**Hand-over note: visit to an actuator maker**

The customer builds small geared valve actuators for a large maker of laboratory analysers. Their terms are reopened every year, so they will not alter their gearbox or add fitting work on their own line. They want a coreless micro DC motor that drops into the present seat ready to run, 30,000 a year.

**Supply and output**
- 12 V DC, about 4 W taken in. Their driver cuts out at 1 A.
- 3.6 mNm lasting, at 3,000 rpm or more; 8.6 mNm at the start; 8,700 rpm unloaded.
- It reverses all day. With a bare shaft it must reach two thirds of its unloaded speed in 10 ms, and both directions must behave alike. Plus on the marked terminal turns the shaft clockwise, seen from the front.

**Their seat**
- The body slides into a 13 mm bore. A pilot enters a 6 mm hole by 1 mm. Two M1.6 screws on a 10 mm circle reach 1.5 mm into our face.
- The pinion has a 2 mm bore and sits 2 to 8 mm in front of that face. It puts 8 N across the shaft at 4 mm. Along the shaft, allow 1 N running and 10 N at rest, either way.
- Body up to 40 mm long, 55 mm over shaft and terminals, 25 g at most.

**Life and surroundings**
- 1,000 running hours in a dry cabinet up to 40 °C, with some coarse dust.
- Leads are soldered on at the rear and may be pulled with 10 N.

We are a micromotor maker. We cannot press or sinter magnets or carbon, and assembly is done by hand at fixtures, so nothing may depend on a fitter's feel.

---

## What the seat and the driver settle

The 13 mm bore fixes the diameter, so torque must come from the largest possible cup radius. The 1 A cut-out asks for more than 12 ohms. Pinion load and reversals settle the bearings and brushes.

| Choice | Taken | Alternative | Why it loses |
|---|---|---|---|
| Magnet | fixed inside the cup | ring outside the cup | A 1.5 mm thick ring leaves an 8 mm cup: mean radius 3.6 mm, not 5.1 |
| Length | 36 mm body, 13 mm magnet | both 4 mm longer | Almost 25 g leaves no slack |
| Bearings | two ball bearings | sintered sleeves | Front friction 0.1 × 9 N × 1 mm = 0.9 mNm, a quarter of the lasting torque |
| Brushes | pivoted levers | blocks sliding in radial guides | Of 2.75 mm radial room, 1.5 guided and 0.7 to wear leave 0.55 for a spring |
| Cap angle | turned while running, then fixed | keyed | Angle errors of magnet, winding and brushes add up and cannot be corrected |

## The cup and its wire

Housing bore 11.4 mm, cup 11 over 9.4 mm, magnet 9 mm: 0.2 mm of air on each side. The cup is 20 mm long and centred on the magnet.

Six layers of 0.095 mm wire, 0.123 over its coats, take 0.74 mm of the 0.8 mm wall. The 525 turns need 27 m, or 66 ohms end to end. Tapped as a closed ring, its two halves run in parallel: 66/4 = 16.5 ohms, less what the brushes bridge, plus their own resistance. I take 15.8 ohms at the terminals.

I estimate 12.4 mNm/A and 0.35 mNm of friction, both still to be tested. Then:

- Start: 12/15.8 = 0.76 A; 0.76 × 12.4 − 0.35 = 9.1 mNm.
- Unloaded: (12 − 0.028 × 15.8)/0.0124 = 932 rad/s, 8,900 rpm.
- 3.6 mNm with the winding at 125 °C (22.3 ohms, constant down to 11.5): 0.34 A, 4.1 W, about 3,600 rpm.
- Inertia: 1.84 g at 5.1 mm gives 0.48 g cm², about 0.53 with the hub. Time constant 0.53e-7 × 15.8/0.0124² = 5.4 ms.

Seven bars are an odd number, so the two brushes change bars by turns.

## A thin wall for the flux

The housing is also the flux return, and its wall is only (12.97 − 11.4)/2 = 0.785 mm. With about 0.7 T in the gap, a return path confined to the magnet's length would need 0.7 × 5.1/0.785 = 4.5 T, which steel cannot carry. The flux must spread along the housing, which runs well past the magnet at both ends. A thicker wall would shrink the cup. Saturation is the main doubt behind the torque constant, and a field calculation of the whole housing must settle it before release.

## The front bearing is the pilot

A 2 × 6 × 3 bearing stands 1 mm proud of the 5 mm front wall and enters the customer's 6 mm hole. A separate turned boss would push the balls back and lengthen the overhang, now 4.5 mm.

With 35.35 mm between ball rows, 8 N gives 9.0 N in front and 1.0 N behind. Shaft stress is 8 × 4.5/0.78 = 46 MPa. The cup's front rim moves most: 0.014 mm of bending at the plate plus 0.00096 rad × 19 mm makes 0.03 mm, against 0.2 mm of air.

The front collar is pressed on. At the rear, a spring washer of 14 N/mm is squeezed from 0.24 to 0.14 mm: 1.4 N of preload. The rear collar is bonded while a 140 g weight holds it down, so length tolerances do not enter the preload.

## Brushes that feed as they wear

Each copper-graphite lever turns on a 1 mm pin with 0.02 mm of play, its nose curved about the pivot. It may wear 0.7 mm, a further swing of 14° at 2.85 mm. A 0.2 mm wire spring wound up 60° gives 0.6 N mm, or 0.6/2.85 = 0.21 N at the face. Two brushes at friction 0.3 on a 2.1 mm radius cost 0.26 mNm, most of the friction allowed.

A 0.3 mm copper strand carries current from each brush to its tab, bowed clear of the commutator. There are no other leads inside.

## Pieces

| Piece | Material | Process | What it asks of the shape |
|---|---|---|---|
| Housing | steel C10C, nickel | turned | all bores open to the rear, cut in one chucking; a drawn can could not have a 5 mm front and a 0.785 mm wall |
| Magnet carrier | aluminium 6061-T6 | turned | stepped round part; non-magnetic, so it does not bridge the poles |
| Shaft | stainless 420 | headed, hardened, ground | knurl raised between two ground lengths |
| Pivot pins | stainless 304 | headed, ground | grooves rolled in |
| Rotor hub | PPS-GF40 | moulded over shaft and bars | gate on the plate's free face |
| Cap | PPS-GF40 | moulded over tabs and pins | pilot land and bearing seat turned together afterwards |
| Commutator bars | copper | stamped, formed | one 0.3 mm thickness |
| Solder tabs | brass C260, hard, tinned | stamped | flat; no hole or web narrower than the 0.7 mm thickness |
| Brush springs | stainless 301 | wire bending | legs formed from the coil's wire |
| Collars | brass C360 | turned | finished in one chucking |

We wind and bake the cup ourselves. Magnet, bearings, brushes with strands, clips, washers, wire and resin are bought.

## Closing it, and setting the timing

1. Press the carrier into the housing. Bond on the magnet, centred by a sleeve in the gap, then the front bearing.
2. Mould the hub over shaft and bars. Bond on the cup, weld its taps, pot them, skim the track and balance.
3. Slide the rotor in from behind.
4. Fit springs, brushes and clips to the cap, with a plug holding the brushes apart. Weld the strands. The hub's nose pushes the plug out as the cap goes on.
5. Press in the rear bearing. Press on the front collar with the shaft's rear tip on an anvil, so no force passes the balls.
6. Run the motor and turn the cap until the marked direction is right and both directions draw equal current. Stake the thin rim into the cap at four places.
7. Add the spring washer and bond the rear collar. Run in the brushes and test.

A meter sets the timing, not a fitter's feel. Whether the fixtures keep up with 30,000 a year has yet to be worked out from their cycle times. The staked motor is replaced whole, not serviced.

## Check against the brief

| Target | Verdict |
|---|---|
| 13 mm bore | met: 12.97 ± 0.02 before nickel, if the nickel stays within 5 µm |
| Pilot, screws, pinion space | met: 6 mm ring 1 mm high; M1.6 threaded 1.5 deep; collar ends at 2 mm, shaft at 8. The shaft, 1.991 to 1.996 mm, slides in the pinion's 2 mm bore, so we must ask how the pinion is held |
| 40 mm body, 55 mm overall, 25 g | met: 36 mm (38 over pilot and rear boss), 49 mm, about 22 g by the pieces' volumes |
| 1 A cut-out | met from standstill: 0.76 A; missed if reversed at full speed, (12 + 11.6)/15.8 = 1.5 A, so the driver must stop the motor first. A 23.6 ohm winding would avoid that but start with only 12/23.6 × 12.4 − 0.35 = 6.0 mNm, so we must ask the buyer whether their driver can do it |
| About 4 W | met by estimate: 4.1 W hot |
| 8,700 rpm unloaded | 8,900 by estimate; to be tested |
| 3.6 mNm lasting at 3,000 rpm | speed met by estimate; heat to be tested: 2.6 W in the winding allows 32 K/W from 40 to 125 °C |
| 8.6 mNm at the start | 9.1 by estimate at 20 °C; missed from rest in a 40 °C cabinet, at 12/17.0 × 12.4 − 0.35 = 8.4 at most, so the winding needs fewer turns of thicker wire; missed hot, at about 6. Even 12 ohms, the least that the cut-out allows, would give at most 12/16.9 × 11.5 − 0.35 = 7.8 at 125 °C, so we must ask the buyer what a start straight after lasting load needs |
| Two thirds speed in 10 ms | about 6 ms cold and 10 ms with the winding at 125 °C, by estimate; to be tested |
| Both directions alike, marked sense | set on every motor |
| 8 N across the shaft | met for shaft and air gap: 46 MPa, where hardened 420 stands well over 100 in rotating bending even beside a pressed collar, and 0.03 of 0.2 mm; bearing life to be tested |
| 1 N running | met by the 1.4 N preload alone; together with 8 N across, to be tested |
| 10 N at rest | collar joints carry 10/5.6 mm² = 1.8 MPa, and retaining compound holds above 10; the front collar's press grip and the bearings to be tested |
| 10 N on a lead | along the tab, 10 MPa at its weakest section; from the side, met by estimate: 10 N at the tip of a tab 0.7 mm thick gives 10 × 5/0.18 = 278 MPa, and hard brass yields at about 400. A 0.2 mm tab would bend at about 1.2 N. Grip in the cap to be tested both ways |
| 1,000 hours | to be tested; 0.7 mm of brush to wear |
| Coarse dust | shields and a close cap; to be tested. Fine dust can enter |

Weak spots still open:

- A forward pull above 2.2 N flattens the spring washer and lets the shaft move 0.06 mm. The 10 N at rest does so; if the buyer's gears cannot allow it, a flatter, stiffer washer is needed.
- A tight customer hole would squeeze the front bearing's ring. We need the hole's lower limit; if that is under 6 mm, a turned boss must be the pilot instead.

The model below keeps the 15.8 ohm winding, which cures none of these misses. It stays unreleased until the housing's field is calculated, the winding is changed for starts at 40 °C and the buyer has answered on reversing, hot starts, shaft movement, pilot hole and pinion.

design.py (build123d, millimetres) builds the pieces and their assembly, and ends with product, the parts list, where each made piece names the folder of its shop programs. Its other words: bodies: what moves as one, the first standing still; joins: how the copies of a body hold; joints: a tree, each at 0 in the pose drawn; flexible: thin and springy; stops: copies that meet at the end of a range; springs: their two ends; cables: drawn only; order: each copy with the way it comes from, and how far; show: about six seconds of the product at work; stands: false if it is held, hung or bolted down; mounted: what a wall, door or bench holds; set: formed after fitting; in_place: wound, tied or threaded where it sits; yearly: how many are made in a year; spec: the ratings, loads, sizes and flows of such a product; drives: what moves each axis; tools: tool points with their payload; tolerances: datums, sizes and fits that matter, by piece.

FILE: design.py
"""Coreless DC micromotor, 13 x 36 mm, 12 V, with copper-graphite brushes."""
import math

from build123d import *

# Motor frame: z runs along the shaft toward its output end, z = 0 is the mounting face, the tabs stand on x.
BODY_D = 13
BODY_L = 36
LEAN = 30

# Housing, which also returns the flux
SHELL_D = BODY_D - 0.03  # as turned; over its nickel it is 13 0/-0.05
BORE_D = 11.4
FRONT_WALL = 5
RIM_D = 12.9  # the thin rim that is staked
RIM_L = 1.3
RIM_BORE = 12.2
SEAM_AT = 1.4  # the fine line round the housing, at the rim's root
SEAM_DEPTH = 0.1
SEAM_ANGLE = 60
EDGE = 0.1
LEAD_IN = 0.3
MOUTH = 0.2  # lead-in of the bore, and of the cap's land that enters it
MOUNT_PCD = 10  # 13 mm motor flange: two M1.6 on a 10 circle, round a 6 pilot
MOUNT_D = 1.6
MOUNT_PITCH = 0.35
MOUNT_DEPTH = 1.5
MOUNT_DRILLED = 2.2
MOUNT_SINK = 1.7
DRILL_POINT = 140
DENTS = 4
DENT_R = 3
DENT_DEPTH = 0.6
DENT_L = 1.2

# Shielded miniature ball bearings, 692 in front and 682 behind; the front one's outer ring is the motor's pilot
BEARING_BORE = 2
FRONT_BEARING_D = 6
FRONT_BEARING_W = 3  # its balls run 0.5 inside the seat
REAR_BEARING_D = 5
REAR_BEARING_W = 2.3
INNER_RING_D = 2.9
BALL_D = 0.8
BALL_CIRCLE = 3.4
RING_FACE = 0.5
RING_EDGE = 0.15
SHIELD_SUNK = 0.15
SHIELD_GROOVE = 0.2  # round the shield's rim, as deep as wide
SHIELD_GAP = 0.05
PILOT_H = 1
FRONT_SEAT_D = FRONT_BEARING_D + 0.02  # reamed; the ring is bonded in, so that nothing squeezes its raceway
REAR_SEAT_D = REAR_BEARING_D - 0.03  # bored for a press fit; the sprung rear collar keeps the bearing on the seat's floor

# Magnet and its carrier
MAGNET_D = 9
MAGNET_BORE = 4
MAGNET_L = 13
MAGNET_EDGE = 0.2
SPIGOT_D = FRONT_SEAT_D + 0.03  # press fit; the knurl, which keeps the grip after heat, is drawn plain
SPIGOT_L = FRONT_WALL + PILOT_H - FRONT_BEARING_W
PEDESTAL_D = 8
PEDESTAL_L = 4
STEM_D = MAGNET_BORE - 0.1  # bond line
STEM_L = 9
CARRIER_BORE = 2.5
RECESS_D = 4.6
RECESS_L = 4

# Shaft and collars
SHAFT_D = BEARING_BORE - 0.006  # 2 -0.004/-0.009, slides in the inner rings
SHAFT_FRONT = 8
SHAFT_REAR = 3
SHAFT_CHAMFER = 0.2
LOAD_AT = 3  # from the front bearing, where 8 N may bear across the shaft
KNURL_D = 2.2
KNURL_L = 2.5
COLLAR_D = 3.5
COLLAR_L = 1
COLLAR_BORE = 1.97  # press fit
REAR_COLLAR_BORE = 2.02  # slides on, and is bonded
NECK_L = 0.2

# Bowed washer between the rear inner ring and its collar: 0.24 high when free, 14 N/mm.
# A weight of 140 g holds the loose collar down while its glue cures, so the preload is 1.4 N whatever the lengths add up to.
WAVES = 2
WAVE_D = 3.2
WAVE_BORE = 2.1
WAVE_T = 0.08
WAVE_H = 0.14

# Skew-wound cup
# One wire is wound in one pass on a mandrel of the cup's bore, between two rows of pins at the rims. Each turn runs to the front rim
# in half a turn and back in the other half, always over what lies there; the mandrel indexes 0.69 degrees a turn, so each ply piles
# three deep. A loop is drawn out after every 75 turns. A die at 180 C then sizes the cup and fuses the bonding coat.
# The 525 turns are 27 m of wire and 1.7 g of copper. The motor has 15.8 ohms at its tabs and 12.4 mNm/A:
# at 12 V, 8,900 rpm unloaded, 4 mNm at 0.36 A and 9 mNm stalled.
AIR_GAP = 0.2
CUP_D = BORE_D - 2 * AIR_GAP
CUP_BORE = MAGNET_D + 2 * AIR_GAP
CUP_L = 20
SECTIONS = 7
SECTION_ANGLE = 360 / SECTIONS
WIRE = 0.095  # the copper; IEC 60317 grade 1B is 0.123 at most over its coats
PLY_LAYERS = 3  # in each of the two crossing plies
LAYER_TURNS = 25  # of a section, side by side: 0.137 apart in the innermost layer, square to the wire
WIRE_L = 2 * SECTIONS * PLY_LAYERS * LAYER_TURNS * math.hypot(CUP_L, math.pi * (CUP_D + CUP_BORE) / 4)
TAP_TURN_R = 3.2
TAP_BEND = 0.12

# Commutator and rotor hub
TRACK_D = 4.2
SLOT_W = 0.3
SLOT_DEPTH = 0.15  # the hub's plastic stands between the bars up to here
BAR_T = 0.3
BAR_L = 5.1  # from the plate to the crank
BAR_ANGLE = SECTION_ANGLE - math.degrees(SLOT_W / (TRACK_D / 2))
BAR_W = 1.6  # of the blade, round the track
TANG_DROP = 0.4  # the free end is cranked down into the hub's nose, whose plastic closes over it
TANG_CRANK = 0.6
TANG_L = 0.6
TANG_W = 0.6
TAIL_W = 1
TAIL_R = 4.3
PLATE_D = CUP_BORE - 0.16  # bond line
PLATE_T = 1.5
PLATE_LEAD_IN = 0.2
HUB_BOSS_D = 4
HUB_BOSS_H = 0.5
HUB_GATE_D = 0.9  # stub of the pin gate, on the plate's free face between two tails, no higher than the boss
HUB_GATE_X = -(PLATE_D + HUB_BOSS_D) / 4
HUB_RING_D = 5.8
HUB_RING_H = 0.8
HUB_NOSE_L = 0.9  # beyond the tangs
BAR_END = BAR_L + TANG_CRANK + TANG_L
POTTING_H = 0.5
END_GAP = 1.5  # hub to magnet
WASHER_D = 4
WASHER_BORE = 1.95
WASHER_T = 0.25

# Cap
FLANGE_T = 0.7
ROOT_R = 0.3  # of moulded corners
BOSS_D = 7
BOSS_H = 1
CAP_T = 2.4
CAP_HOLE = TRACK_D + 0.2  # passes the plug that holds the brushes apart
STEP_D = RIM_BORE - 0.2  # clear of the rim, until that is staked
STEP_TOP = FLANGE_T + RIM_L - 0.1  # clear of the bore's mouth: the flange alone seats, on the rim's edge
LAND_D = BORE_D - 0.02  # the only pilot, turned with the bearing seat; the cap turns on it for timing
LAND_TOP = 3.4
SKIRT_D = BORE_D - 0.2
SKIRT_BORE = 9.7
SKIRT_TOP = 5
SKIRT_FLATS = 7.2
POST_D = 2.8
POST_TOP = 4.2
SPRING_POCKET_D = 2.3
SIGN_AT = (3.9, -2.1)  # plus and minus, beside the tabs
SIGN = (1.6, 0.3)
SIGN_DEPTH = 0.1

# Solder tabs
TAB_SPACING = 9
TAB_W = 2.2
TAB_T = 0.7  # of hard brass, to bear a lead's 10 N across the tip
TAB_OUT = 5
TAB_IN = 6.9
TAB_CORNER = 0.4
TAB_SLOT = (1.8, 0.8)
TAB_SLOT_AT = 1.7  # from the tip
TAB_ANCHOR_D = 0.8
TAB_EYE_D = 0.7
TAB_EYE_AT = TAB_IN - 1.1

# Brush gear
PIVOT = (-2.8, 2.6)
PIN_D = 1  # ground, h6
ARBOR_D = 1.4  # guides the spring; the brush stands on its shoulder
ARBOR_L = 1.5
PIN_FOOT_L = 3  # moulded into the cap
PIN_WAIST = (1.15, 0.6)  # diameter and length of the groove in the foot, which the plastic fills
PIN_TIP_L = 0.5
PIN_POINT = 0.15
CLIP_GROOVE = (0.8, 0.25)  # for an E-clip DIN 6799, size 0.8
CLIP_D = 2
CLIP_T = 0.2
CLIP_MOUTH = 0.58
CLIP_RELIEF_D = 1.3
BRUSH_T = 3
BRUSH_W = 1.5
BRUSH_BOSS_D = 2.4
BRUSH_HOLE = PIN_D + 0.02  # so little play that the face stays on the track and no edge dips into a slot
BRUSH_ARM = 2.85
BRUSH_ELBOW = 36
BRUSH_THROAT_R = 0.3
BRUSH_EDGE_R = 0.1  # where the bars run in and out
BRUSH_LEAD_IN = 0.05
BRUSH_PLAY = 0.1
BRUSH_LIFT = 8
SPRING_WIRE = 0.2
SPRING_R = 0.9
SPRING_PITCH = 0.22
SPRING_FULL_TURNS = 4
SPRING_PRELOAD = 60  # degrees: 0.6 N mm, which is 0.2 N at the brush face
SPRING_TAIL_ANGLE = 25
HOOK_AT = 2.2  # along the brush's back
HOOK_L = 1.6
HOOK_R = 0.4
STRAND_D = 0.3
STRAND_HOLE = 0.5
STRAND_DEPTH = 0.9
STRAND_ANGLE = BRUSH_ELBOW / 2
STRAND_BOW = (3, 1.6, 6.6)  # in the cap, clear of commutator and housing

# Stations along the shaft
HOUSING_L = BODY_L - FLANGE_T
RIM_WALL = (RIM_D - RIM_BORE) / 2
MAGNET_Z = -FRONT_WALL - PEDESTAL_L - MAGNET_L  # rear face
ROTOR_Z = MAGNET_Z - END_GAP - HUB_BOSS_H - PLATE_T  # rear face of the plate, rear rim of the cup
KNURL_Z = ROTOR_Z + (PLATE_T - KNURL_L) / 2
SHAFT_END_Z = -BODY_L - SHAFT_REAR
REAR_BEARING_Z = -BODY_L - BOSS_H
SPRING_Z = -BODY_L + POST_TOP
BRUSH_Z = SPRING_Z + ARBOR_L
CLIP_Z = BRUSH_Z + BRUSH_T + BRUSH_PLAY
FRONT_BEARING_Z = PILOT_H - FRONT_BEARING_W

UP = (Align.CENTER, Align.CENTER, Align.MIN)
DOWN = (Align.CENTER, Align.CENTER, Align.MAX)


def polar(radius, angle):
    return Vector(radius, 0).rotate(Axis.Z, angle)


# The spring's legs, about the pivot: the hook lies on the brush's back, the tail on the cap's skirt.
BACK_NORMAL = BRUSH_ELBOW + math.degrees(math.acos((BRUSH_BOSS_D - BRUSH_W) / 2 / BRUSH_ARM))
HOOK = polar((BRUSH_BOSS_D + SPRING_WIRE) / 2, BACK_NORMAL) + polar(HOOK_AT, BACK_NORMAL - 90)
HOOK_ANGLE = math.degrees(math.atan2(HOOK.Y, HOOK.X) + math.asin(SPRING_R / HOOK.length))
HOOK_LEG = math.sqrt(HOOK.length**2 - SPRING_R**2)
COIL_START = polar(SPRING_R, SPRING_TAIL_ANGLE + 90)
COIL_ANGLE = 360 * SPRING_FULL_TURNS + 180 + HOOK_ANGLE - SPRING_TAIL_ANGLE
COIL_RISE = SPRING_PITCH * COIL_ANGLE / 360
TAIL_FROM = (Vector(PIVOT) + COIL_START).rotate(Axis.Z, -SPRING_TAIL_ANGLE)
TAIL_LEG = math.sqrt((SKIRT_BORE / 2) ** 2 - (TAIL_FROM.Y + SPRING_WIRE / 2) ** 2) - TAIL_FROM.X
TAIL_TIP = COIL_START + polar(TAIL_LEG, SPRING_TAIL_ANGLE)
STRAND_WAY = polar(1, STRAND_ANGLE)
STRAND_MOUTH = STRAND_WAY * (BRUSH_ARM + BRUSH_W / 2) + Vector(0, 0, BRUSH_T / 2)
STRAND_ROOT = STRAND_MOUTH - STRAND_WAY * STRAND_DEPTH


def dents(grow=0.0):
    """The stakes' cones between the tabs, from the rim's edge at z = 0; grown by the rim's wall, they are its inside."""
    with BuildPart() as cones:
        with PolarLocations(RIM_D / 2 + DENT_R - DENT_DEPTH, DENTS, start_angle=180 / DENTS):
            Cone(DENT_R + grow, DENT_R + grow - DENT_DEPTH * RIM_L / DENT_L, RIM_L, align=UP)
    return cones.part


def make_housing(staked=True):
    seat = FRONT_SEAT_D / 2
    with BuildPart() as housing:
        with BuildSketch(Plane.XZ):
            Polygon((seat + EDGE, 0), (seat, -EDGE), (seat, LEAD_IN - FRONT_WALL), (seat + LEAD_IN, -FRONT_WALL),
                    (BORE_D / 2, -FRONT_WALL), (BORE_D / 2, RIM_L + MOUTH - HOUSING_L), (BORE_D / 2 + MOUTH, RIM_L - HOUSING_L),
                    (SHELL_D / 2, RIM_L - HOUSING_L), (SHELL_D / 2, -EDGE), (SHELL_D / 2 - EDGE, 0), align=None)
        revolve(axis=Axis.Z)
        with BuildSketch(Plane.XZ):
            with Locations((SHELL_D / 2 - SEAM_DEPTH, SEAM_AT - HOUSING_L)):
                Polygon((0, 0), polar(1, -SEAM_ANGLE / 2), polar(1, SEAM_ANGLE / 2), align=None)
        revolve(axis=Axis.Z, mode=Mode.SUBTRACT)
        # the rim, pushed into the cap's scallops once the motor is closed
        with BuildPart(mode=Mode.PRIVATE) as rim_room:
            Cylinder(RIM_BORE / 2, RIM_L, align=UP)
            Cone(RIM_BORE / 2 + EDGE, RIM_BORE / 2, EDGE, align=UP)
            if staked:
                add(dents(RIM_WALL), mode=Mode.SUBTRACT)
        with Locations((0, 0, -HOUSING_L)):
            Cylinder(RIM_D / 2, RIM_L, align=UP)
            add(rim_room.part, mode=Mode.SUBTRACT)
            if staked:
                add(dents(), mode=Mode.SUBTRACT)
        # mounting holes
        core = (MOUNT_D - MOUNT_PITCH) / 2
        with PolarLocations(MOUNT_PCD / 2, 2):
            CounterSinkHole(MOUNT_D / 2, MOUNT_SINK / 2, MOUNT_DEPTH, 90)
            Hole(core, MOUNT_DRILLED)
            with Locations(Pos(0, 0, -MOUNT_DRILLED) * Rot(180, 0, 0)):
                Cone(core, 0, core / math.tan(math.radians(DRILL_POINT / 2)), align=UP, mode=Mode.SUBTRACT)
    return housing.part


def make_carrier():
    """Origin on the shoulder that seats on the front wall; the spigot's end stops the front bearing's outer ring."""
    with BuildPart() as carrier:
        Cylinder(SPIGOT_D / 2, SPIGOT_L, align=UP)
        Cylinder(PEDESTAL_D / 2, PEDESTAL_L, align=DOWN)
        Cylinder(STEM_D / 2, PEDESTAL_L + STEM_L, align=DOWN)
        ends = carrier.edges().filter_by(GeomType.CIRCLE).sort_by(Axis.Z)
        chamfer([ends[0], ends[-1]], EDGE)
        with Locations((0, 0, SPIGOT_L)):
            Hole(RECESS_D / 2, RECESS_L)
        Hole(CARRIER_BORE / 2)
    return carrier.part


def make_magnet():
    """Two poles, on y, in line with the brush faces."""
    with BuildPart() as magnet:
        Cylinder(MAGNET_D / 2, MAGNET_L, align=UP)
        Hole(MAGNET_BORE / 2)
        chamfer(magnet.edges().filter_by(GeomType.CIRCLE), MAGNET_EDGE)
    return magnet.part


def make_outer_ring(diameter, width):
    """With its two shields."""
    shield = diameter / 2 - RING_FACE
    with BuildPart() as ring:
        Cylinder(diameter / 2, width, align=UP)
        fillet(ring.edges().filter_by(GeomType.CIRCLE), RING_EDGE)
        with Locations((0, 0, 0), (0, 0, width)):
            Cylinder(shield, 2 * SHIELD_SUNK, mode=Mode.SUBTRACT)
        with BuildSketch(Plane.XY, Plane.XY.offset(width)):
            Circle(shield)
            Circle(shield - SHIELD_GROOVE, mode=Mode.SUBTRACT)
        extrude(amount=SHIELD_SUNK + SHIELD_GROOVE, both=True, mode=Mode.SUBTRACT)
        Hole(INNER_RING_D / 2 + SHIELD_GAP)
        with Locations((0, 0, width / 2)):  # the row of balls, as one ring
            Torus(BALL_CIRCLE / 2, BALL_D / 2)
    return ring.part


def make_inner_ring(width):
    with BuildPart() as ring:
        Cylinder(INNER_RING_D / 2, width, align=UP)
        Hole(BEARING_BORE / 2)
        chamfer(ring.edges().filter_by(GeomType.CIRCLE), EDGE / 2)
        with Locations((0, 0, width / 2)):  # raceway
            Torus(BALL_CIRCLE / 2, BALL_D / 2 + 0.005, mode=Mode.SUBTRACT)
    return ring.part


def make_shaft():
    with BuildPart() as shaft:
        with Locations((0, 0, SHAFT_END_Z)):
            Cylinder(SHAFT_D / 2, SHAFT_FRONT - SHAFT_END_Z, align=UP)
        chamfer(shaft.edges().filter_by(GeomType.CIRCLE), SHAFT_CHAMFER)
        with Locations((0, 0, KNURL_Z)):  # straight knurl, which drives the hub
            Cylinder(KNURL_D / 2, KNURL_L, align=UP)
    return shaft.part


def make_collar():
    """The neck, on z = 0, bears on the inner ring alone."""
    with BuildPart() as collar:
        with Locations((0, 0, NECK_L)):
            Cylinder(COLLAR_D / 2, COLLAR_L - NECK_L, align=UP)
        chamfer(collar.edges().sort_by(Axis.Z)[-1], EDGE)
        Cylinder(INNER_RING_D / 2, NECK_L, align=UP)
        Hole(COLLAR_BORE / 2)
        chamfer(collar.edges().filter_by(GeomType.CIRCLE).group_by(Axis.Z)[0].sort_by(SortBy.RADIUS)[0], EDGE)
    return collar.part


def make_rear_collar():
    """The face on z = 0 takes the spring washer's raised edges."""
    with BuildPart() as collar:
        Cylinder(COLLAR_D / 2, COLLAR_L, align=UP)
        chamfer(collar.edges().filter_by(GeomType.CIRCLE), EDGE)
        Hole(REAR_COLLAR_BORE / 2)
        chamfer(collar.edges().filter_by(GeomType.CIRCLE).group_by(Axis.Z)[0].sort_by(SortBy.RADIUS)[0], EDGE)
    return collar.part


def make_spring_washer():
    """At the working height."""
    wave = (WAVE_H - WAVE_T) / 2
    rims = [Edge.make_spline([polar(d / 2, a) + Vector(0, 0, wave + wave * math.cos(math.radians(WAVES * a))) for a in range(0, 360, 10)], periodic=True)
            for d in (WAVE_BORE, WAVE_D)]
    with BuildPart() as washer:
        extrude(Face.make_surface_from_curves(*rims), amount=WAVE_T, dir=(0, 0, 1))
    return washer.part


def make_insulating_washer():
    with BuildPart() as washer:
        Cylinder(WASHER_D / 2, WASHER_T, align=DOWN)
        Hole(WASHER_BORE / 2)
    return washer.part


def sector(inner, outer, start, angle):
    with BuildSketch() as sketch:
        with BuildLine():
            arcs = [CenterArc((0, 0), radius, start, angle) for radius in (inner, outer)]
            for end in (0, 1):
                Line(arcs[0] @ end, arcs[1] @ end)
        make_face()
    return sketch.sketch


def bar_face(depth, end, reach):
    """Tang, crank, blade and tail in a plane through the axis, at that depth under the running face."""
    blade, shift = TRACK_D / 2 - depth, depth * math.tan(math.atan2(TANG_DROP, TANG_CRANK) / 2)
    with BuildLine(mode=Mode.PRIVATE) as line:
        Polyline((blade - TANG_DROP, -end), (blade - TANG_DROP, shift - BAR_L - TANG_CRANK), (blade, shift - BAR_L), (blade, -BAR_T))
        RadiusArc((blade, -BAR_T), (TRACK_D / 2 + BAR_T, depth), BAR_T + depth)
        Line((TRACK_D / 2 + BAR_T, depth), (reach, depth))
    return line.wire()


def make_bar():
    """Origin on the axis, in the plate's rear face; the tail points along x. The hub holds both ends of the blade."""
    faces = [bar_face(depth, BAR_END, PLATE_D / 2) for depth in (0, BAR_T)]
    with BuildSketch(Plane.XZ) as section:
        with BuildLine():
            add(faces)
            for end in (0, 1):
                Line(faces[0] @ end, faces[1] @ end)
        make_face()
    with BuildPart() as bar:
        revolve(section.sketch.rotate(Axis.Z, -BAR_ANGLE / 2), Axis.Z, BAR_ANGLE)
        # narrowed to the tail in plan, and to the tang as seen along x
        with BuildSketch(Plane.XY.offset(-BAR_END)):
            side = [(0, BAR_W / 2), (TRACK_D / 2, BAR_W / 2), (HUB_RING_D / 2, TAIL_W / 2), (TAIL_R, TAIL_W / 2)]
            Polygon(*[(x, -y) for x, y in side], *reversed(side), align=None)
        extrude(amount=BAR_END + 1, mode=Mode.INTERSECT)
        with BuildSketch(Plane.YZ):
            side = [(TANG_W / 2, -BAR_END), (TANG_W / 2, -BAR_L - TANG_CRANK), (BAR_W / 2, -BAR_L), (BAR_W / 2, 1)]
            Polygon(*side, *[(-y, z) for y, z in reversed(side)], align=None)
        extrude(amount=PLATE_D, mode=Mode.INTERSECT)
    return bar.part


def make_hub(bare=False):
    """Plate, ring over the bars' roots, and the slotted drum whose nose covers their tangs. bare: without the inserts' rooms."""
    slot = SECTION_ANGLE - BAR_ANGLE
    with BuildPart() as hub:
        Cylinder(PLATE_D / 2, PLATE_T, align=UP)
        chamfer(hub.edges().sort_by(Axis.Z)[0], PLATE_LEAD_IN)
        Cylinder(HUB_BOSS_D / 2, PLATE_T + HUB_BOSS_H, align=UP)
        fillet(hub.edges().group_by(Axis.Z)[-3].sort_by(SortBy.RADIUS)[0], ROOT_R)
        with Locations((HUB_GATE_X, 0, PLATE_T)):
            Cylinder(HUB_GATE_D / 2, HUB_BOSS_H, align=UP)
        Cylinder(HUB_RING_D / 2, HUB_RING_H, align=DOWN)
        Cylinder(TRACK_D / 2, BAR_END + HUB_NOSE_L, align=DOWN)
        chamfer(hub.edges().sort_by(Axis.Z)[0], LEAD_IN)
        with BuildSketch(Plane.XY.offset(-HUB_RING_H)):
            with PolarLocations(0, SECTIONS):
                add(sector(TRACK_D / 2 - SLOT_DEPTH, TRACK_D / 2 + SLOT_DEPTH, BAR_ANGLE / 2, slot))
        extrude(amount=BAR_END, dir=(0, 0, -1), mode=Mode.SUBTRACT)
        if not bare:
            with PolarLocations(0, SECTIONS):
                add(make_bar(), mode=Mode.SUBTRACT)
            with Locations((0, 0, -ROTOR_Z)):
                add(make_shaft(), mode=Mode.SUBTRACT)
    return hub.part


def taps():
    """A loop of the wire after each section, laid inward on a bar's tail for the weld; the wire's two ends make the first."""
    loop = TAP_BEND + WIRE / 2
    with BuildPart() as loops:
        with BuildSketch():
            with PolarLocations((TAP_TURN_R + CUP_D / 2 - 2 * loop) / 2, SECTIONS):
                SlotOverall(CUP_D / 2 - TAP_TURN_R, 2 * loop)
        extrude(amount=-WIRE)
    return loops.part


def make_winding():
    """The baked cup is rigid. Its turns are drawn as a solid wall, with a line where each section ends"""
    with BuildPart() as cup:
        Cylinder(CUP_D / 2, CUP_L, align=UP)
        Hole(CUP_BORE / 2)
        # a run lies on the outside from where it crosses the first turn to the rim
        for k in range(1, SECTIONS + 1):
            share = k / SECTIONS
            for z, start, twist in ((0, 360 * share, -180 * share), (CUP_L * (1 - share), 180 + 180 * share, 180 * share)):
                line = Pos(0, 0, z) * sector((CUP_D - WIRE) / 2, (CUP_D + WIRE) / 2, start - 0.5, 1)
                add(Solid.extrude_linear_with_rotation(line.face(), (0, 0, z), (0, 0, CUP_L * share), twist), mode=Mode.SUBTRACT)
        add(taps())
    return cup.part


def make_potting():
    """Covers the welds and ties the cup's rim to the plate."""
    with BuildPart() as potting:
        Cylinder(CUP_D / 2, POTTING_H, align=DOWN)
        fillet(potting.edges().sort_by(Axis.Z)[0], ROOT_R)
        Hole(HUB_RING_D / 2)
        add(taps(), mode=Mode.SUBTRACT)
    return potting.part


def make_tab():
    """Flat on z = 0, along x from the cap's rear face."""
    with BuildPart() as tab:
        with BuildSketch():
            with Locations(((TAB_IN - TAB_OUT) / 2, 0)):
                RectangleRounded(TAB_IN + TAB_OUT, TAB_W, TAB_CORNER)
            with Locations((TAB_SLOT_AT - TAB_OUT, 0)):
                SlotOverall(*TAB_SLOT, mode=Mode.SUBTRACT)
            with Locations((CAP_T, 0)):  # the cap's plastic runs through it
                Circle(TAB_ANCHOR_D / 2, mode=Mode.SUBTRACT)
            with Locations((TAB_EYE_AT, 0)):  # takes the strand
                Circle(TAB_EYE_D / 2, mode=Mode.SUBTRACT)
        extrude(amount=TAB_T)
    return tab.part


SIDES = [Rot(0, 0, 0), Rot(0, 0, 180)]
TAB_PLACES = [side * Pos((TAB_SPACING + TAB_T) / 2, 0, 0) * Rot(0, -90, 0) for side in SIDES]  # in the cap
PIVOTS = [side * Pos(*PIVOT, 0) for side in SIDES]
PIN_PLACES = [pivot * Pos(0, 0, POST_TOP) for pivot in PIVOTS]  # in the cap
BAR_PLACES = [Rot(0, 0, 90 + k * SECTION_ANGLE) for k in range(SECTIONS)]


def make_cap(bare=False):
    """Origin in the rear face. bare: without the rooms of tabs and pins."""
    with BuildPart() as cap:
        Cylinder(BOSS_D / 2, BOSS_H, align=DOWN)
        fillet(cap.edges().sort_by(Axis.Z)[0], ROOT_R)
        Cylinder(RIM_D / 2, FLANGE_T, align=UP)
        # step, pilot land and the skirt that leads it in
        with BuildSketch(Plane.XZ):
            Polygon((0, 0), (STEP_D / 2, 0), (STEP_D / 2, STEP_TOP), (LAND_D / 2, STEP_TOP), (LAND_D / 2, LAND_TOP),
                    (SKIRT_D / 2, LAND_TOP + MOUTH), (SKIRT_D / 2, SKIRT_TOP - LEAD_IN), (SKIRT_D / 2 - LEAD_IN, SKIRT_TOP), (0, SKIRT_TOP), align=None)
        revolve(axis=Axis.Z)
        # scallops for the stakes, by which the cap is also turned
        with PolarLocations(RIM_D / 2 + DENT_R - DENT_DEPTH, DENTS, start_angle=180 / DENTS):
            Cylinder(DENT_R + RIM_WALL, FLANGE_T, align=UP, mode=Mode.SUBTRACT)
        with Locations((0, 0, FLANGE_T)):
            add(dents(RIM_WALL), mode=Mode.SUBTRACT)
        # polarity
        with BuildSketch():
            with Locations(SIGN_AT, (-SIGN_AT[0], SIGN_AT[1])):
                Rectangle(*SIGN)
            with Locations(SIGN_AT):
                Rectangle(*SIGN, rotation=90)
        extrude(amount=SIGN_DEPTH, mode=Mode.SUBTRACT)
        # room inside the skirt, which is thickened round the tabs
        with BuildSketch(Plane.XY.offset(CAP_T)):
            Circle(SKIRT_BORE / 2)
            Rectangle(SKIRT_FLATS, SKIRT_BORE + 1, mode=Mode.INTERSECT)
        extrude(amount=SKIRT_TOP, mode=Mode.SUBTRACT)
        # posts round the pivot pins, and pockets for the springs
        with Locations(*PIVOTS):
            with Locations((0, 0, CAP_T)):
                Cylinder(POST_D / 2, POST_TOP - CAP_T, align=UP)
        fillet(cap.edges().filter_by_position(Axis.Z, CAP_T - 0.01, CAP_T + 0.01).filter_by(Plane.XY), ROOT_R)
        with Locations(*PIVOTS):
            with Locations((0, 0, POST_TOP)):
                Cylinder(SPRING_POCKET_D / 2, ARBOR_L, align=UP, mode=Mode.SUBTRACT)
        # seat of the rear bearing, open to the outside
        with Locations((0, 0, -BOSS_H)):
            Cylinder(REAR_SEAT_D / 2, REAR_BEARING_W, align=UP, mode=Mode.SUBTRACT)
        chamfer(cap.edges().group_by(Axis.Z)[0].sort_by(SortBy.RADIUS)[0], RING_EDGE)
        Hole(CAP_HOLE / 2)
        if not bare:
            with Locations(*TAB_PLACES):
                add(make_tab(), mode=Mode.SUBTRACT)
            with Locations(*PIN_PLACES):
                add(make_pivot_pin(), mode=Mode.SUBTRACT)
    return cap.part


def brush_outline():
    """A lever about the origin, whose nose is an arc about the pivot, so that it feeds straight as it wears."""
    elbow = polar(BRUSH_ARM, BRUSH_ELBOW)
    with BuildSketch() as outline:
        Circle(BRUSH_BOSS_D / 2)
        with Locations(elbow):
            Circle(BRUSH_W / 2)
        flanks = (BACK_NORMAL, 2 * BRUSH_ELBOW - BACK_NORMAL)
        Polygon(polar(BRUSH_BOSS_D / 2, flanks[0]), polar(BRUSH_BOSS_D / 2, flanks[1]),
                elbow + polar(BRUSH_W / 2, flanks[1]), elbow + polar(BRUSH_W / 2, flanks[0]), align=None)
        add(sector(BRUSH_ARM - BRUSH_W / 2, BRUSH_ARM + BRUSH_W / 2, -BRUSH_ELBOW, 2 * BRUSH_ELBOW))
        with Locations(-Vector(PIVOT)):
            Circle(TRACK_D / 2, mode=Mode.SUBTRACT)
        fillet(outline.vertices().sort_by_distance(polar(BRUSH_ARM - BRUSH_W / 2, 0))[0], BRUSH_THROAT_R)
        fillet(outline.vertices().sort_by_distance(-Vector(PIVOT))[:2], BRUSH_EDGE_R)
    return outline.sketch


def make_brush():
    with BuildPart() as brush:
        extrude(brush_outline(), amount=BRUSH_T, dir=(0, 0, 1))
        Hole(BRUSH_HOLE / 2)
        chamfer(brush.edges(Select.LAST).filter_by(GeomType.CIRCLE), BRUSH_LEAD_IN)
        with Locations(Plane(STRAND_MOUTH, z_dir=STRAND_WAY)):
            Hole(STRAND_HOLE / 2, STRAND_DEPTH)
    return brush.part


def make_pivot_pin():
    """Origin in the top of the cap's post."""
    groove = CLIP_Z - SPRING_Z
    with BuildPart() as pin:
        with Locations((0, 0, -PIN_FOOT_L)):
            Cylinder(ARBOR_D / 2, PIN_FOOT_L + ARBOR_L, align=UP)
        Cylinder(PIN_D / 2, groove + CLIP_GROOVE[1] + PIN_TIP_L, align=UP)
        chamfer(pin.edges().sort_by(Axis.Z)[-1], PIN_POINT)
        for (root, length), z in ((PIN_WAIST, -(PIN_FOOT_L + PIN_WAIST[1]) / 2), (CLIP_GROOVE, groove)):
            with BuildSketch(Plane.XY.offset(z)):
                Circle(ARBOR_D)
                Circle(root / 2, mode=Mode.SUBTRACT)
            extrude(amount=length, mode=Mode.SUBTRACT)
    return pin.part


def make_clip():
    """Three lugs grip the groove; the mouth opens toward +x."""
    with BuildPart() as clip:
        with BuildSketch():
            Circle(CLIP_D / 2)
            Circle(CLIP_GROOVE[0] / 2, mode=Mode.SUBTRACT)
            Rectangle(CLIP_D, CLIP_MOUTH, align=(Align.MIN, Align.CENTER), mode=Mode.SUBTRACT)
            for start in (90, 210):
                add(sector(CLIP_GROOVE[0] / 4, CLIP_RELIEF_D / 2, start, 60), mode=Mode.SUBTRACT)
        extrude(amount=CLIP_T)
    return clip.part


def make_brush_spring():
    """Torsion spring round the pivot, with its coils as a plain ring."""
    low, high = Vector(0, 0, SPRING_WIRE / 2), Vector(0, 0, SPRING_WIRE / 2 + COIL_RISE)
    with BuildPart() as spring:
        Cylinder(SPRING_R + SPRING_WIRE / 2 + 0.01, COIL_RISE + SPRING_WIRE + 0.01, align=UP)
        Hole(SPRING_R - SPRING_WIRE / 2 - 0.01)
        with BuildLine() as hook:
            FilletPolyline(polar(SPRING_R, HOOK_ANGLE - 90) + high, HOOK + high, HOOK + high + Vector(0, 0, HOOK_L), radius=HOOK_R)
        with BuildSketch(hook.line ^ 0):
            Circle(SPRING_WIRE / 2)
        sweep(path=hook.line)
        with BuildSketch(Plane(COIL_START + low, z_dir=TAIL_TIP - COIL_START)):
            Circle(SPRING_WIRE / 2)
        extrude(amount=TAIL_LEG)
    return spring.part


MOTOR = Pos(0, 0, BODY_D / 2) * Rot(-LEAN, 0, 0) * Rot(0, 90, 0)  # lying on its side, shaft toward +x


def at(z):
    return MOTOR * Pos(0, 0, z)


if __name__ == "__main__":
    bar, tab, brush, pin, spring, clip = make_bar(), make_tab(), make_brush(), make_pivot_pin(), make_brush_spring(), make_clip()
    assembly = Compound(children=[
        at(0) * make_housing(),  # Housing-1
        at(-FRONT_WALL) * make_carrier(),  # Magnet carrier-1
        at(MAGNET_Z) * make_magnet(),  # Magnet-1
        at(FRONT_BEARING_Z) * make_outer_ring(FRONT_BEARING_D, FRONT_BEARING_W),  # Front bearing outer ring-1
        at(FRONT_BEARING_Z) * make_inner_ring(FRONT_BEARING_W),  # Front bearing inner ring-1
        at(0) * make_shaft(),  # Shaft-1
        at(ROTOR_Z) * BAR_PLACES[0] * make_hub(),  # Rotor hub-1
        *[at(ROTOR_Z) * place * bar for place in BAR_PLACES],  # Commutator bar
        at(ROTOR_Z) * BAR_PLACES[0] * make_winding(),  # Winding-1
        at(ROTOR_Z) * BAR_PLACES[0] * make_potting(),  # Potting-1
        at(ROTOR_Z - BAR_END - HUB_NOSE_L) * make_insulating_washer(),  # Insulating washer-1
        at(-BODY_L) * make_cap(),  # Cap-1
        *[at(-BODY_L) * place * tab for place in TAB_PLACES],  # Solder tab
        *[at(-BODY_L) * place * pin for place in PIN_PLACES],  # Pivot pin
        *[at(SPRING_Z) * pivot * spring for pivot in PIVOTS],  # Brush spring
        *[at(BRUSH_Z) * pivot * brush for pivot in PIVOTS],  # Brush
        *[at(CLIP_Z) * pivot * clip for pivot in PIVOTS],  # Brush clip
        at(REAR_BEARING_Z) * make_outer_ring(REAR_BEARING_D, REAR_BEARING_W),  # Rear bearing outer ring-1
        at(REAR_BEARING_Z) * make_inner_ring(REAR_BEARING_W),  # Rear bearing inner ring-1
        at(REAR_BEARING_Z - WAVE_H) * make_spring_washer(),  # Spring washer-1
        at(PILOT_H) * make_collar(),  # Collar-1
        at(REAR_BEARING_Z - WAVE_H) * Rot(180, 0, 0) * make_rear_collar(),  # Rear collar-1
    ])


def point(place, *where):
    return list((place * Pos(*where)).position)


def way(place, *direction):
    return list((place * Pos(*direction)).position - place.position)


FRONT, REAR = [1, 0, 0], [-1, 0, 0]
BARS = [f"Commutator bar-{k + 1}" for k in range(SECTIONS)]
BRUSHES = ["plus brush", "minus brush"]
# ISO 492 class P5 bores, 0/-0.005, let the shaft slide under the preload; the rear bearing has clearance to spare for its press fit
FRONT_BEARING = "ball bearing 2 x 6 x 3, shielded, class P5"
REAR_BEARING = "ball bearing 2 x 5 x 2.3, shielded, class P5, radial clearance 0.008 to 0.013"

product = {
    "name": "Coreless DC micromotor 13 x 36, 12 V",
    "yearly": 30000,
    "pieces": {
        "Housing": {"folder": "housing", "material": "cold-heading steel C10C", "finish": "nickel", "set": True},
        "Magnet carrier": {"folder": "magnet_carrier", "material": "aluminium 6061-T6", "finish": "aluminium"},
        "Magnet": {"bought": "ring magnet 9 x 4 x 13, magnetised across, neodymium N42SH", "material": "neodymium magnet", "finish": "nickel", "grams": 5},
        "Front bearing outer ring": {"bought": FRONT_BEARING, "material": "bearing steel 100Cr6", "finish": "polished steel", "grams": 0.3},
        "Front bearing inner ring": {"bought": FRONT_BEARING, "material": "bearing steel 100Cr6", "finish": "polished steel", "grams": 0.07},
        "Rear bearing outer ring": {"bought": REAR_BEARING, "material": "bearing steel 100Cr6", "finish": "polished steel", "grams": 0.14},
        "Rear bearing inner ring": {"bought": REAR_BEARING, "material": "bearing steel 100Cr6", "finish": "polished steel", "grams": 0.05},
        "Shaft": {"folder": "shaft", "material": "stainless steel 420", "finish": "polished steel"},
        "Rotor hub": {"folder": "rotor_hub", "material": "PPS-GF40", "finish": "black plastic"},
        "Commutator bar": {"folder": "commutator_bar", "material": "copper", "finish": "copper"},
        "Winding": {"bought": f"self-bonding enamelled copper wire {WIRE}, grade 1B, 155 C, {WIRE_L / 1000:.0f} m", "material": "copper", "finish": "copper", "grams": 1.84},
        "Potting": {"bought": "epoxy potting resin, 155 C", "material": "epoxy resin", "finish": "#2f6b3a plastic", "grams": 0.04},
        "Insulating washer": {"bought": "polyester washer 1.95 x 4 x 0.25", "material": "PET", "finish": "white plastic", "grams": 0.003},
        "Cap": {"folder": "cap", "material": "PPS-GF40", "finish": "black plastic"},
        "Solder tab": {"folder": "solder_tab", "material": "brass C260", "finish": "tin"},
        "Brush spring": {"folder": "brush_spring", "material": "stainless spring steel 301", "finish": "stainless steel"},
        # From a carbon maker, as motor makers buy them: pressed and sintered, with the strand tamped in and bore and face finished
        "Brush": {"bought": "carbon lever brush 1.5 x 3 with strand, 50% copper, 3.1 g/cm3, bore 1.02 +0.01", "material": "copper-graphite", "finish": "copper", "grams": 0.1},
        "Brush clip": {"bought": "E-clip DIN 6799, size 0.8", "material": "spring steel", "finish": "blackened steel", "grams": 0.003, "flexible": True},
        "Pivot pin": {"folder": "pivot_pin", "material": "stainless steel 304", "finish": "stainless steel"},
        "Spring washer": {"bought": "curved spring washer 2.1 x 3.2 x 0.08, free height 0.24, 14 N/mm", "material": "spring steel", "finish": "bright steel", "grams": 0.003, "flexible": True},
        "Collar": {"folder": "collar", "material": "brass C360", "finish": "brass"},
        "Rear collar": {"folder": "rear_collar", "material": "brass C360", "finish": "brass"},
    },
    "bodies": {
        "stator": ["Housing-1"],
        "rotor": ["Shaft-1", "Rotor hub-1", *BARS, "Winding-1", "Potting-1", "Insulating washer-1", "Front bearing inner ring-1",
                  "Rear bearing inner ring-1", "Spring washer-1", "Collar-1", "Rear collar-1"],
        "plus brush": ["Brush-1"],
        "minus brush": ["Brush-2"],
    },
    "joins": [
        ["Magnet carrier-1", "Housing-1", "press"],
        ["Magnet-1", "Magnet carrier-1", "glue"],
        ["Front bearing outer ring-1", "Housing-1", "glue"],  # retaining compound, 150 C
        ["Housing-1", "Cap-1", "stake"],
        ["Rear bearing outer ring-1", "Cap-1", "press"],
        *[["Cap-1", f"{insert}-{k}", "overmould"] for insert in ("Solder tab", "Pivot pin") for k in (1, 2)],
        *[[f"Brush clip-{k}", f"Pivot pin-{k}", "clamp"] for k in (1, 2)],
        *[["Rotor hub-1", insert, "overmould"] for insert in ("Shaft-1", *BARS)],
        ["Winding-1", "Rotor hub-1", "glue"],
        *[["Winding-1", name, "weld"] for name in BARS],  # micro spot welds, tap on tail
        ["Potting-1", "Rotor hub-1", "glue"],
        ["Insulating washer-1", "Shaft-1", "press"],
        ["Collar-1", "Shaft-1", "press"],
        ["Rear collar-1", "Shaft-1", "glue"],  # retaining compound, 150 C: 5.6 mm2 bear the 10 N at 1.8 MPa
    ],
    "joints": [
        {"name": "rotor", "type": "hinge", "on": "stator", "moves": "rotor", "at": point(MOTOR, 0, 0, 0), "axis": FRONT},
        # The range is a new brush's; as its nose wears by 0.7 it swings on 14 degrees below 0
        *[{"name": name, "type": "hinge", "on": "stator", "moves": name, "at": point(at(BRUSH_Z) * pivot, 0, 0, BRUSH_T / 2), "axis": FRONT, "range": [0, BRUSH_LIFT]}
          for name, pivot in zip(BRUSHES, PIVOTS)],
    ],
    # A brush rests on whichever bars are passing
    "stops": [{"joint": name, "at": 0, "between": [f"Brush-{k + 1}", BARS[k * (SECTIONS // 2)]]} for k, name in enumerate(BRUSHES)],
    "springs": [
        {"copy": f"Brush spring-{k + 1}", "from": ["stator", point(at(SPRING_Z) * pivot, TAIL_TIP.X, TAIL_TIP.Y, SPRING_WIRE / 2)],
         "to": [BRUSHES[k], point(at(SPRING_Z) * pivot, HOOK.X, HOOK.Y, SPRING_WIRE / 2 + COIL_RISE + HOOK_L)]} for k, pivot in enumerate(PIVOTS)],
    # Supply: 12 V DC from an outside driver to the two tabs, 0.36 A lasting, 0.8 A at the start; no brake, sensor or board.
    # Plus tab, strand, plus brush, bar, both halves of the winding's ring, bar, minus brush, strand, minus tab.
    # Each strand is 0.05 mm2 of copper braid, tamped into its brush with copper powder and welded in its tab's eye
    "cables": [{"d": STRAND_D, "finish": "copper", "through": [
        *[[name, point(at(BRUSH_Z) * pivot, *where), way(MOTOR * side, *STRAND_WAY)] for where in (STRAND_ROOT, STRAND_MOUTH)],
        ["stator", point(at(-BODY_L) * side, *STRAND_BOW), way(MOTOR * side, 0.3, -1, -0.3)],
        ["stator", point(at(-BODY_L) * side, TAB_SPACING / 2, 0, TAB_EYE_AT), way(MOTOR * side, 1, 0, 0)]]}
        for name, pivot, side in zip(BRUSHES, PIVOTS, SIDES)],
    "drives": [{"joint": "rotor", "by": ["Magnet-1", "Winding-1"], "rated": 0.0036, "peak": 0.0086, "speed": 8700 * 6}],
    "tools": [{"on": "Shaft-1", "at": point(MOTOR, 0, 0, PILOT_H + LOAD_AT), "payload_kg": 0.8}],
    "order": [
        {"put": ["Housing-1"]},
        {"put": ["Magnet carrier-1"], "from": REAR, "travel": 35},
        # A sleeve in the air gap centres the magnet while the glue cures; the fixture's field turns its poles square to the mounting holes
        {"put": ["Magnet-1"], "from": REAR, "travel": 44},
        {"put": ["Front bearing outer ring-1", "Front bearing inner ring-1"], "from": FRONT, "travel": 5},
        {"group": "rotor", "steps": [
            {"put": ["Shaft-1"]},
            # Shaft and bars are laid in the mould, and the hub is shot over them; nothing slides on
            {"put": ["Rotor hub-1"], "from": REAR, "travel": 17},
            *[{"put": [name], "from": way(MOTOR * place, 1, 0, 0), "travel": 6} for name, place in zip(BARS, BAR_PLACES)],
            {"put": ["Winding-1"], "from": REAR, "travel": 44},  # baked and off its mandrel; a fixture centres it on the shaft while the glue cures
            {"put": ["Potting-1"], "in_place": "poured"},  # then the track is skimmed true and the rotor balanced; the stock is left out
            {"put": ["Insulating washer-1"], "from": REAR, "travel": 42}]},
        {"put": ["@rotor"], "from": REAR, "travel": 50},
        {"group": "brush cap", "steps": [
            {"put": ["Cap-1"]},
            {"put": ["Solder tab-1", "Solder tab-2", "Pivot pin-1", "Pivot pin-2"], "from": FRONT, "travel": 12},  # they lie in the cap's mould
            {"put": ["Brush spring-1", "Brush spring-2"], "from": FRONT, "travel": 7},  # slack, over the pins into their pockets
            # The fixture winds each hook back; the brush slides down its pin and rests on a plug in the cap's hole
            {"put": ["Brush-1", "Brush-2"], "from": FRONT, "travel": 6},
            *[{"put": [f"Brush clip-{k + 1}"], "from": way(MOTOR * side, -1, 0, 0), "travel": 4} for k, side in enumerate(SIDES)]]},
        # Tabs in line with the mounting holes. The hub's nose pushes the plug out, and the brushes pass onto the track. The rim stays open.
        {"put": ["@brush cap"], "from": REAR, "travel": 110},
        {"put": ["Rear bearing outer ring-1", "Rear bearing inner ring-1"], "from": REAR, "travel": 115},
        # The shaft's rear end stands on an anvil and the ram stops on its tip, 6 beyond the collar: no force passes the balls.
        # Timing: the motor now runs, shaft up, on both bearings. The cap is turned on its land until plus on the marked tab
        # turns the shaft clockwise and both directions draw the same current. Only then is the rim staked.
        {"put": ["Collar-1"], "from": FRONT, "travel": 9},
        {"put": ["Spring washer-1"], "from": REAR, "travel": 118},
        {"put": ["Rear collar-1"], "from": REAR, "travel": 120},  # glued from outside under the weight, with the motor standing on the shaft's tip; then the brushes are run in
    ],
    "show": [
        {"move": {"rotor": 90}, "seconds": 1},
        {"move": {"rotor": 1440}, "seconds": 2.5, "steady": True},
        {"move": {"rotor": 0}, "seconds": 2.5, "steady": True},
    ],
    "tolerances": {  # the two diameters that the user's parts fit; the housing's holds before plating
        "Housing": {"features": [{"at": [SHELL_D / 2, 0, -BODY_L / 2], "size": [-0.02, 0.02]}]},
        "Shaft": {"features": [{"at": [SHAFT_D / 2, 0, z], "size": [-0.003, 0.002]} for z in (PILOT_H + LOAD_AT, -BODY_L)]}},
    "stands": False,
    "mounted": ["Housing-1"],
    "spec": {"size": [TAB_OUT + BODY_L + SHAFT_FRONT, BODY_D, BODY_D], "grams": 22, "volts": 12, "watts": 4,  # taken in; the shaft gives 1.2 W of it
             "mates": [["Housing-1", "PCD 10"], ["Housing-1", "M1.6"]],
             "loads": [{"on": "Shaft-1", "newtons": 8, "way": [0, 0, -1], "at": point(MOTOR, 0, 0, PILOT_H + LOAD_AT)},
                       {"on": "Shaft-1", "newtons": 10, "way": REAR, "at": point(MOTOR, 0, 0, SHAFT_FRONT)}]},
}
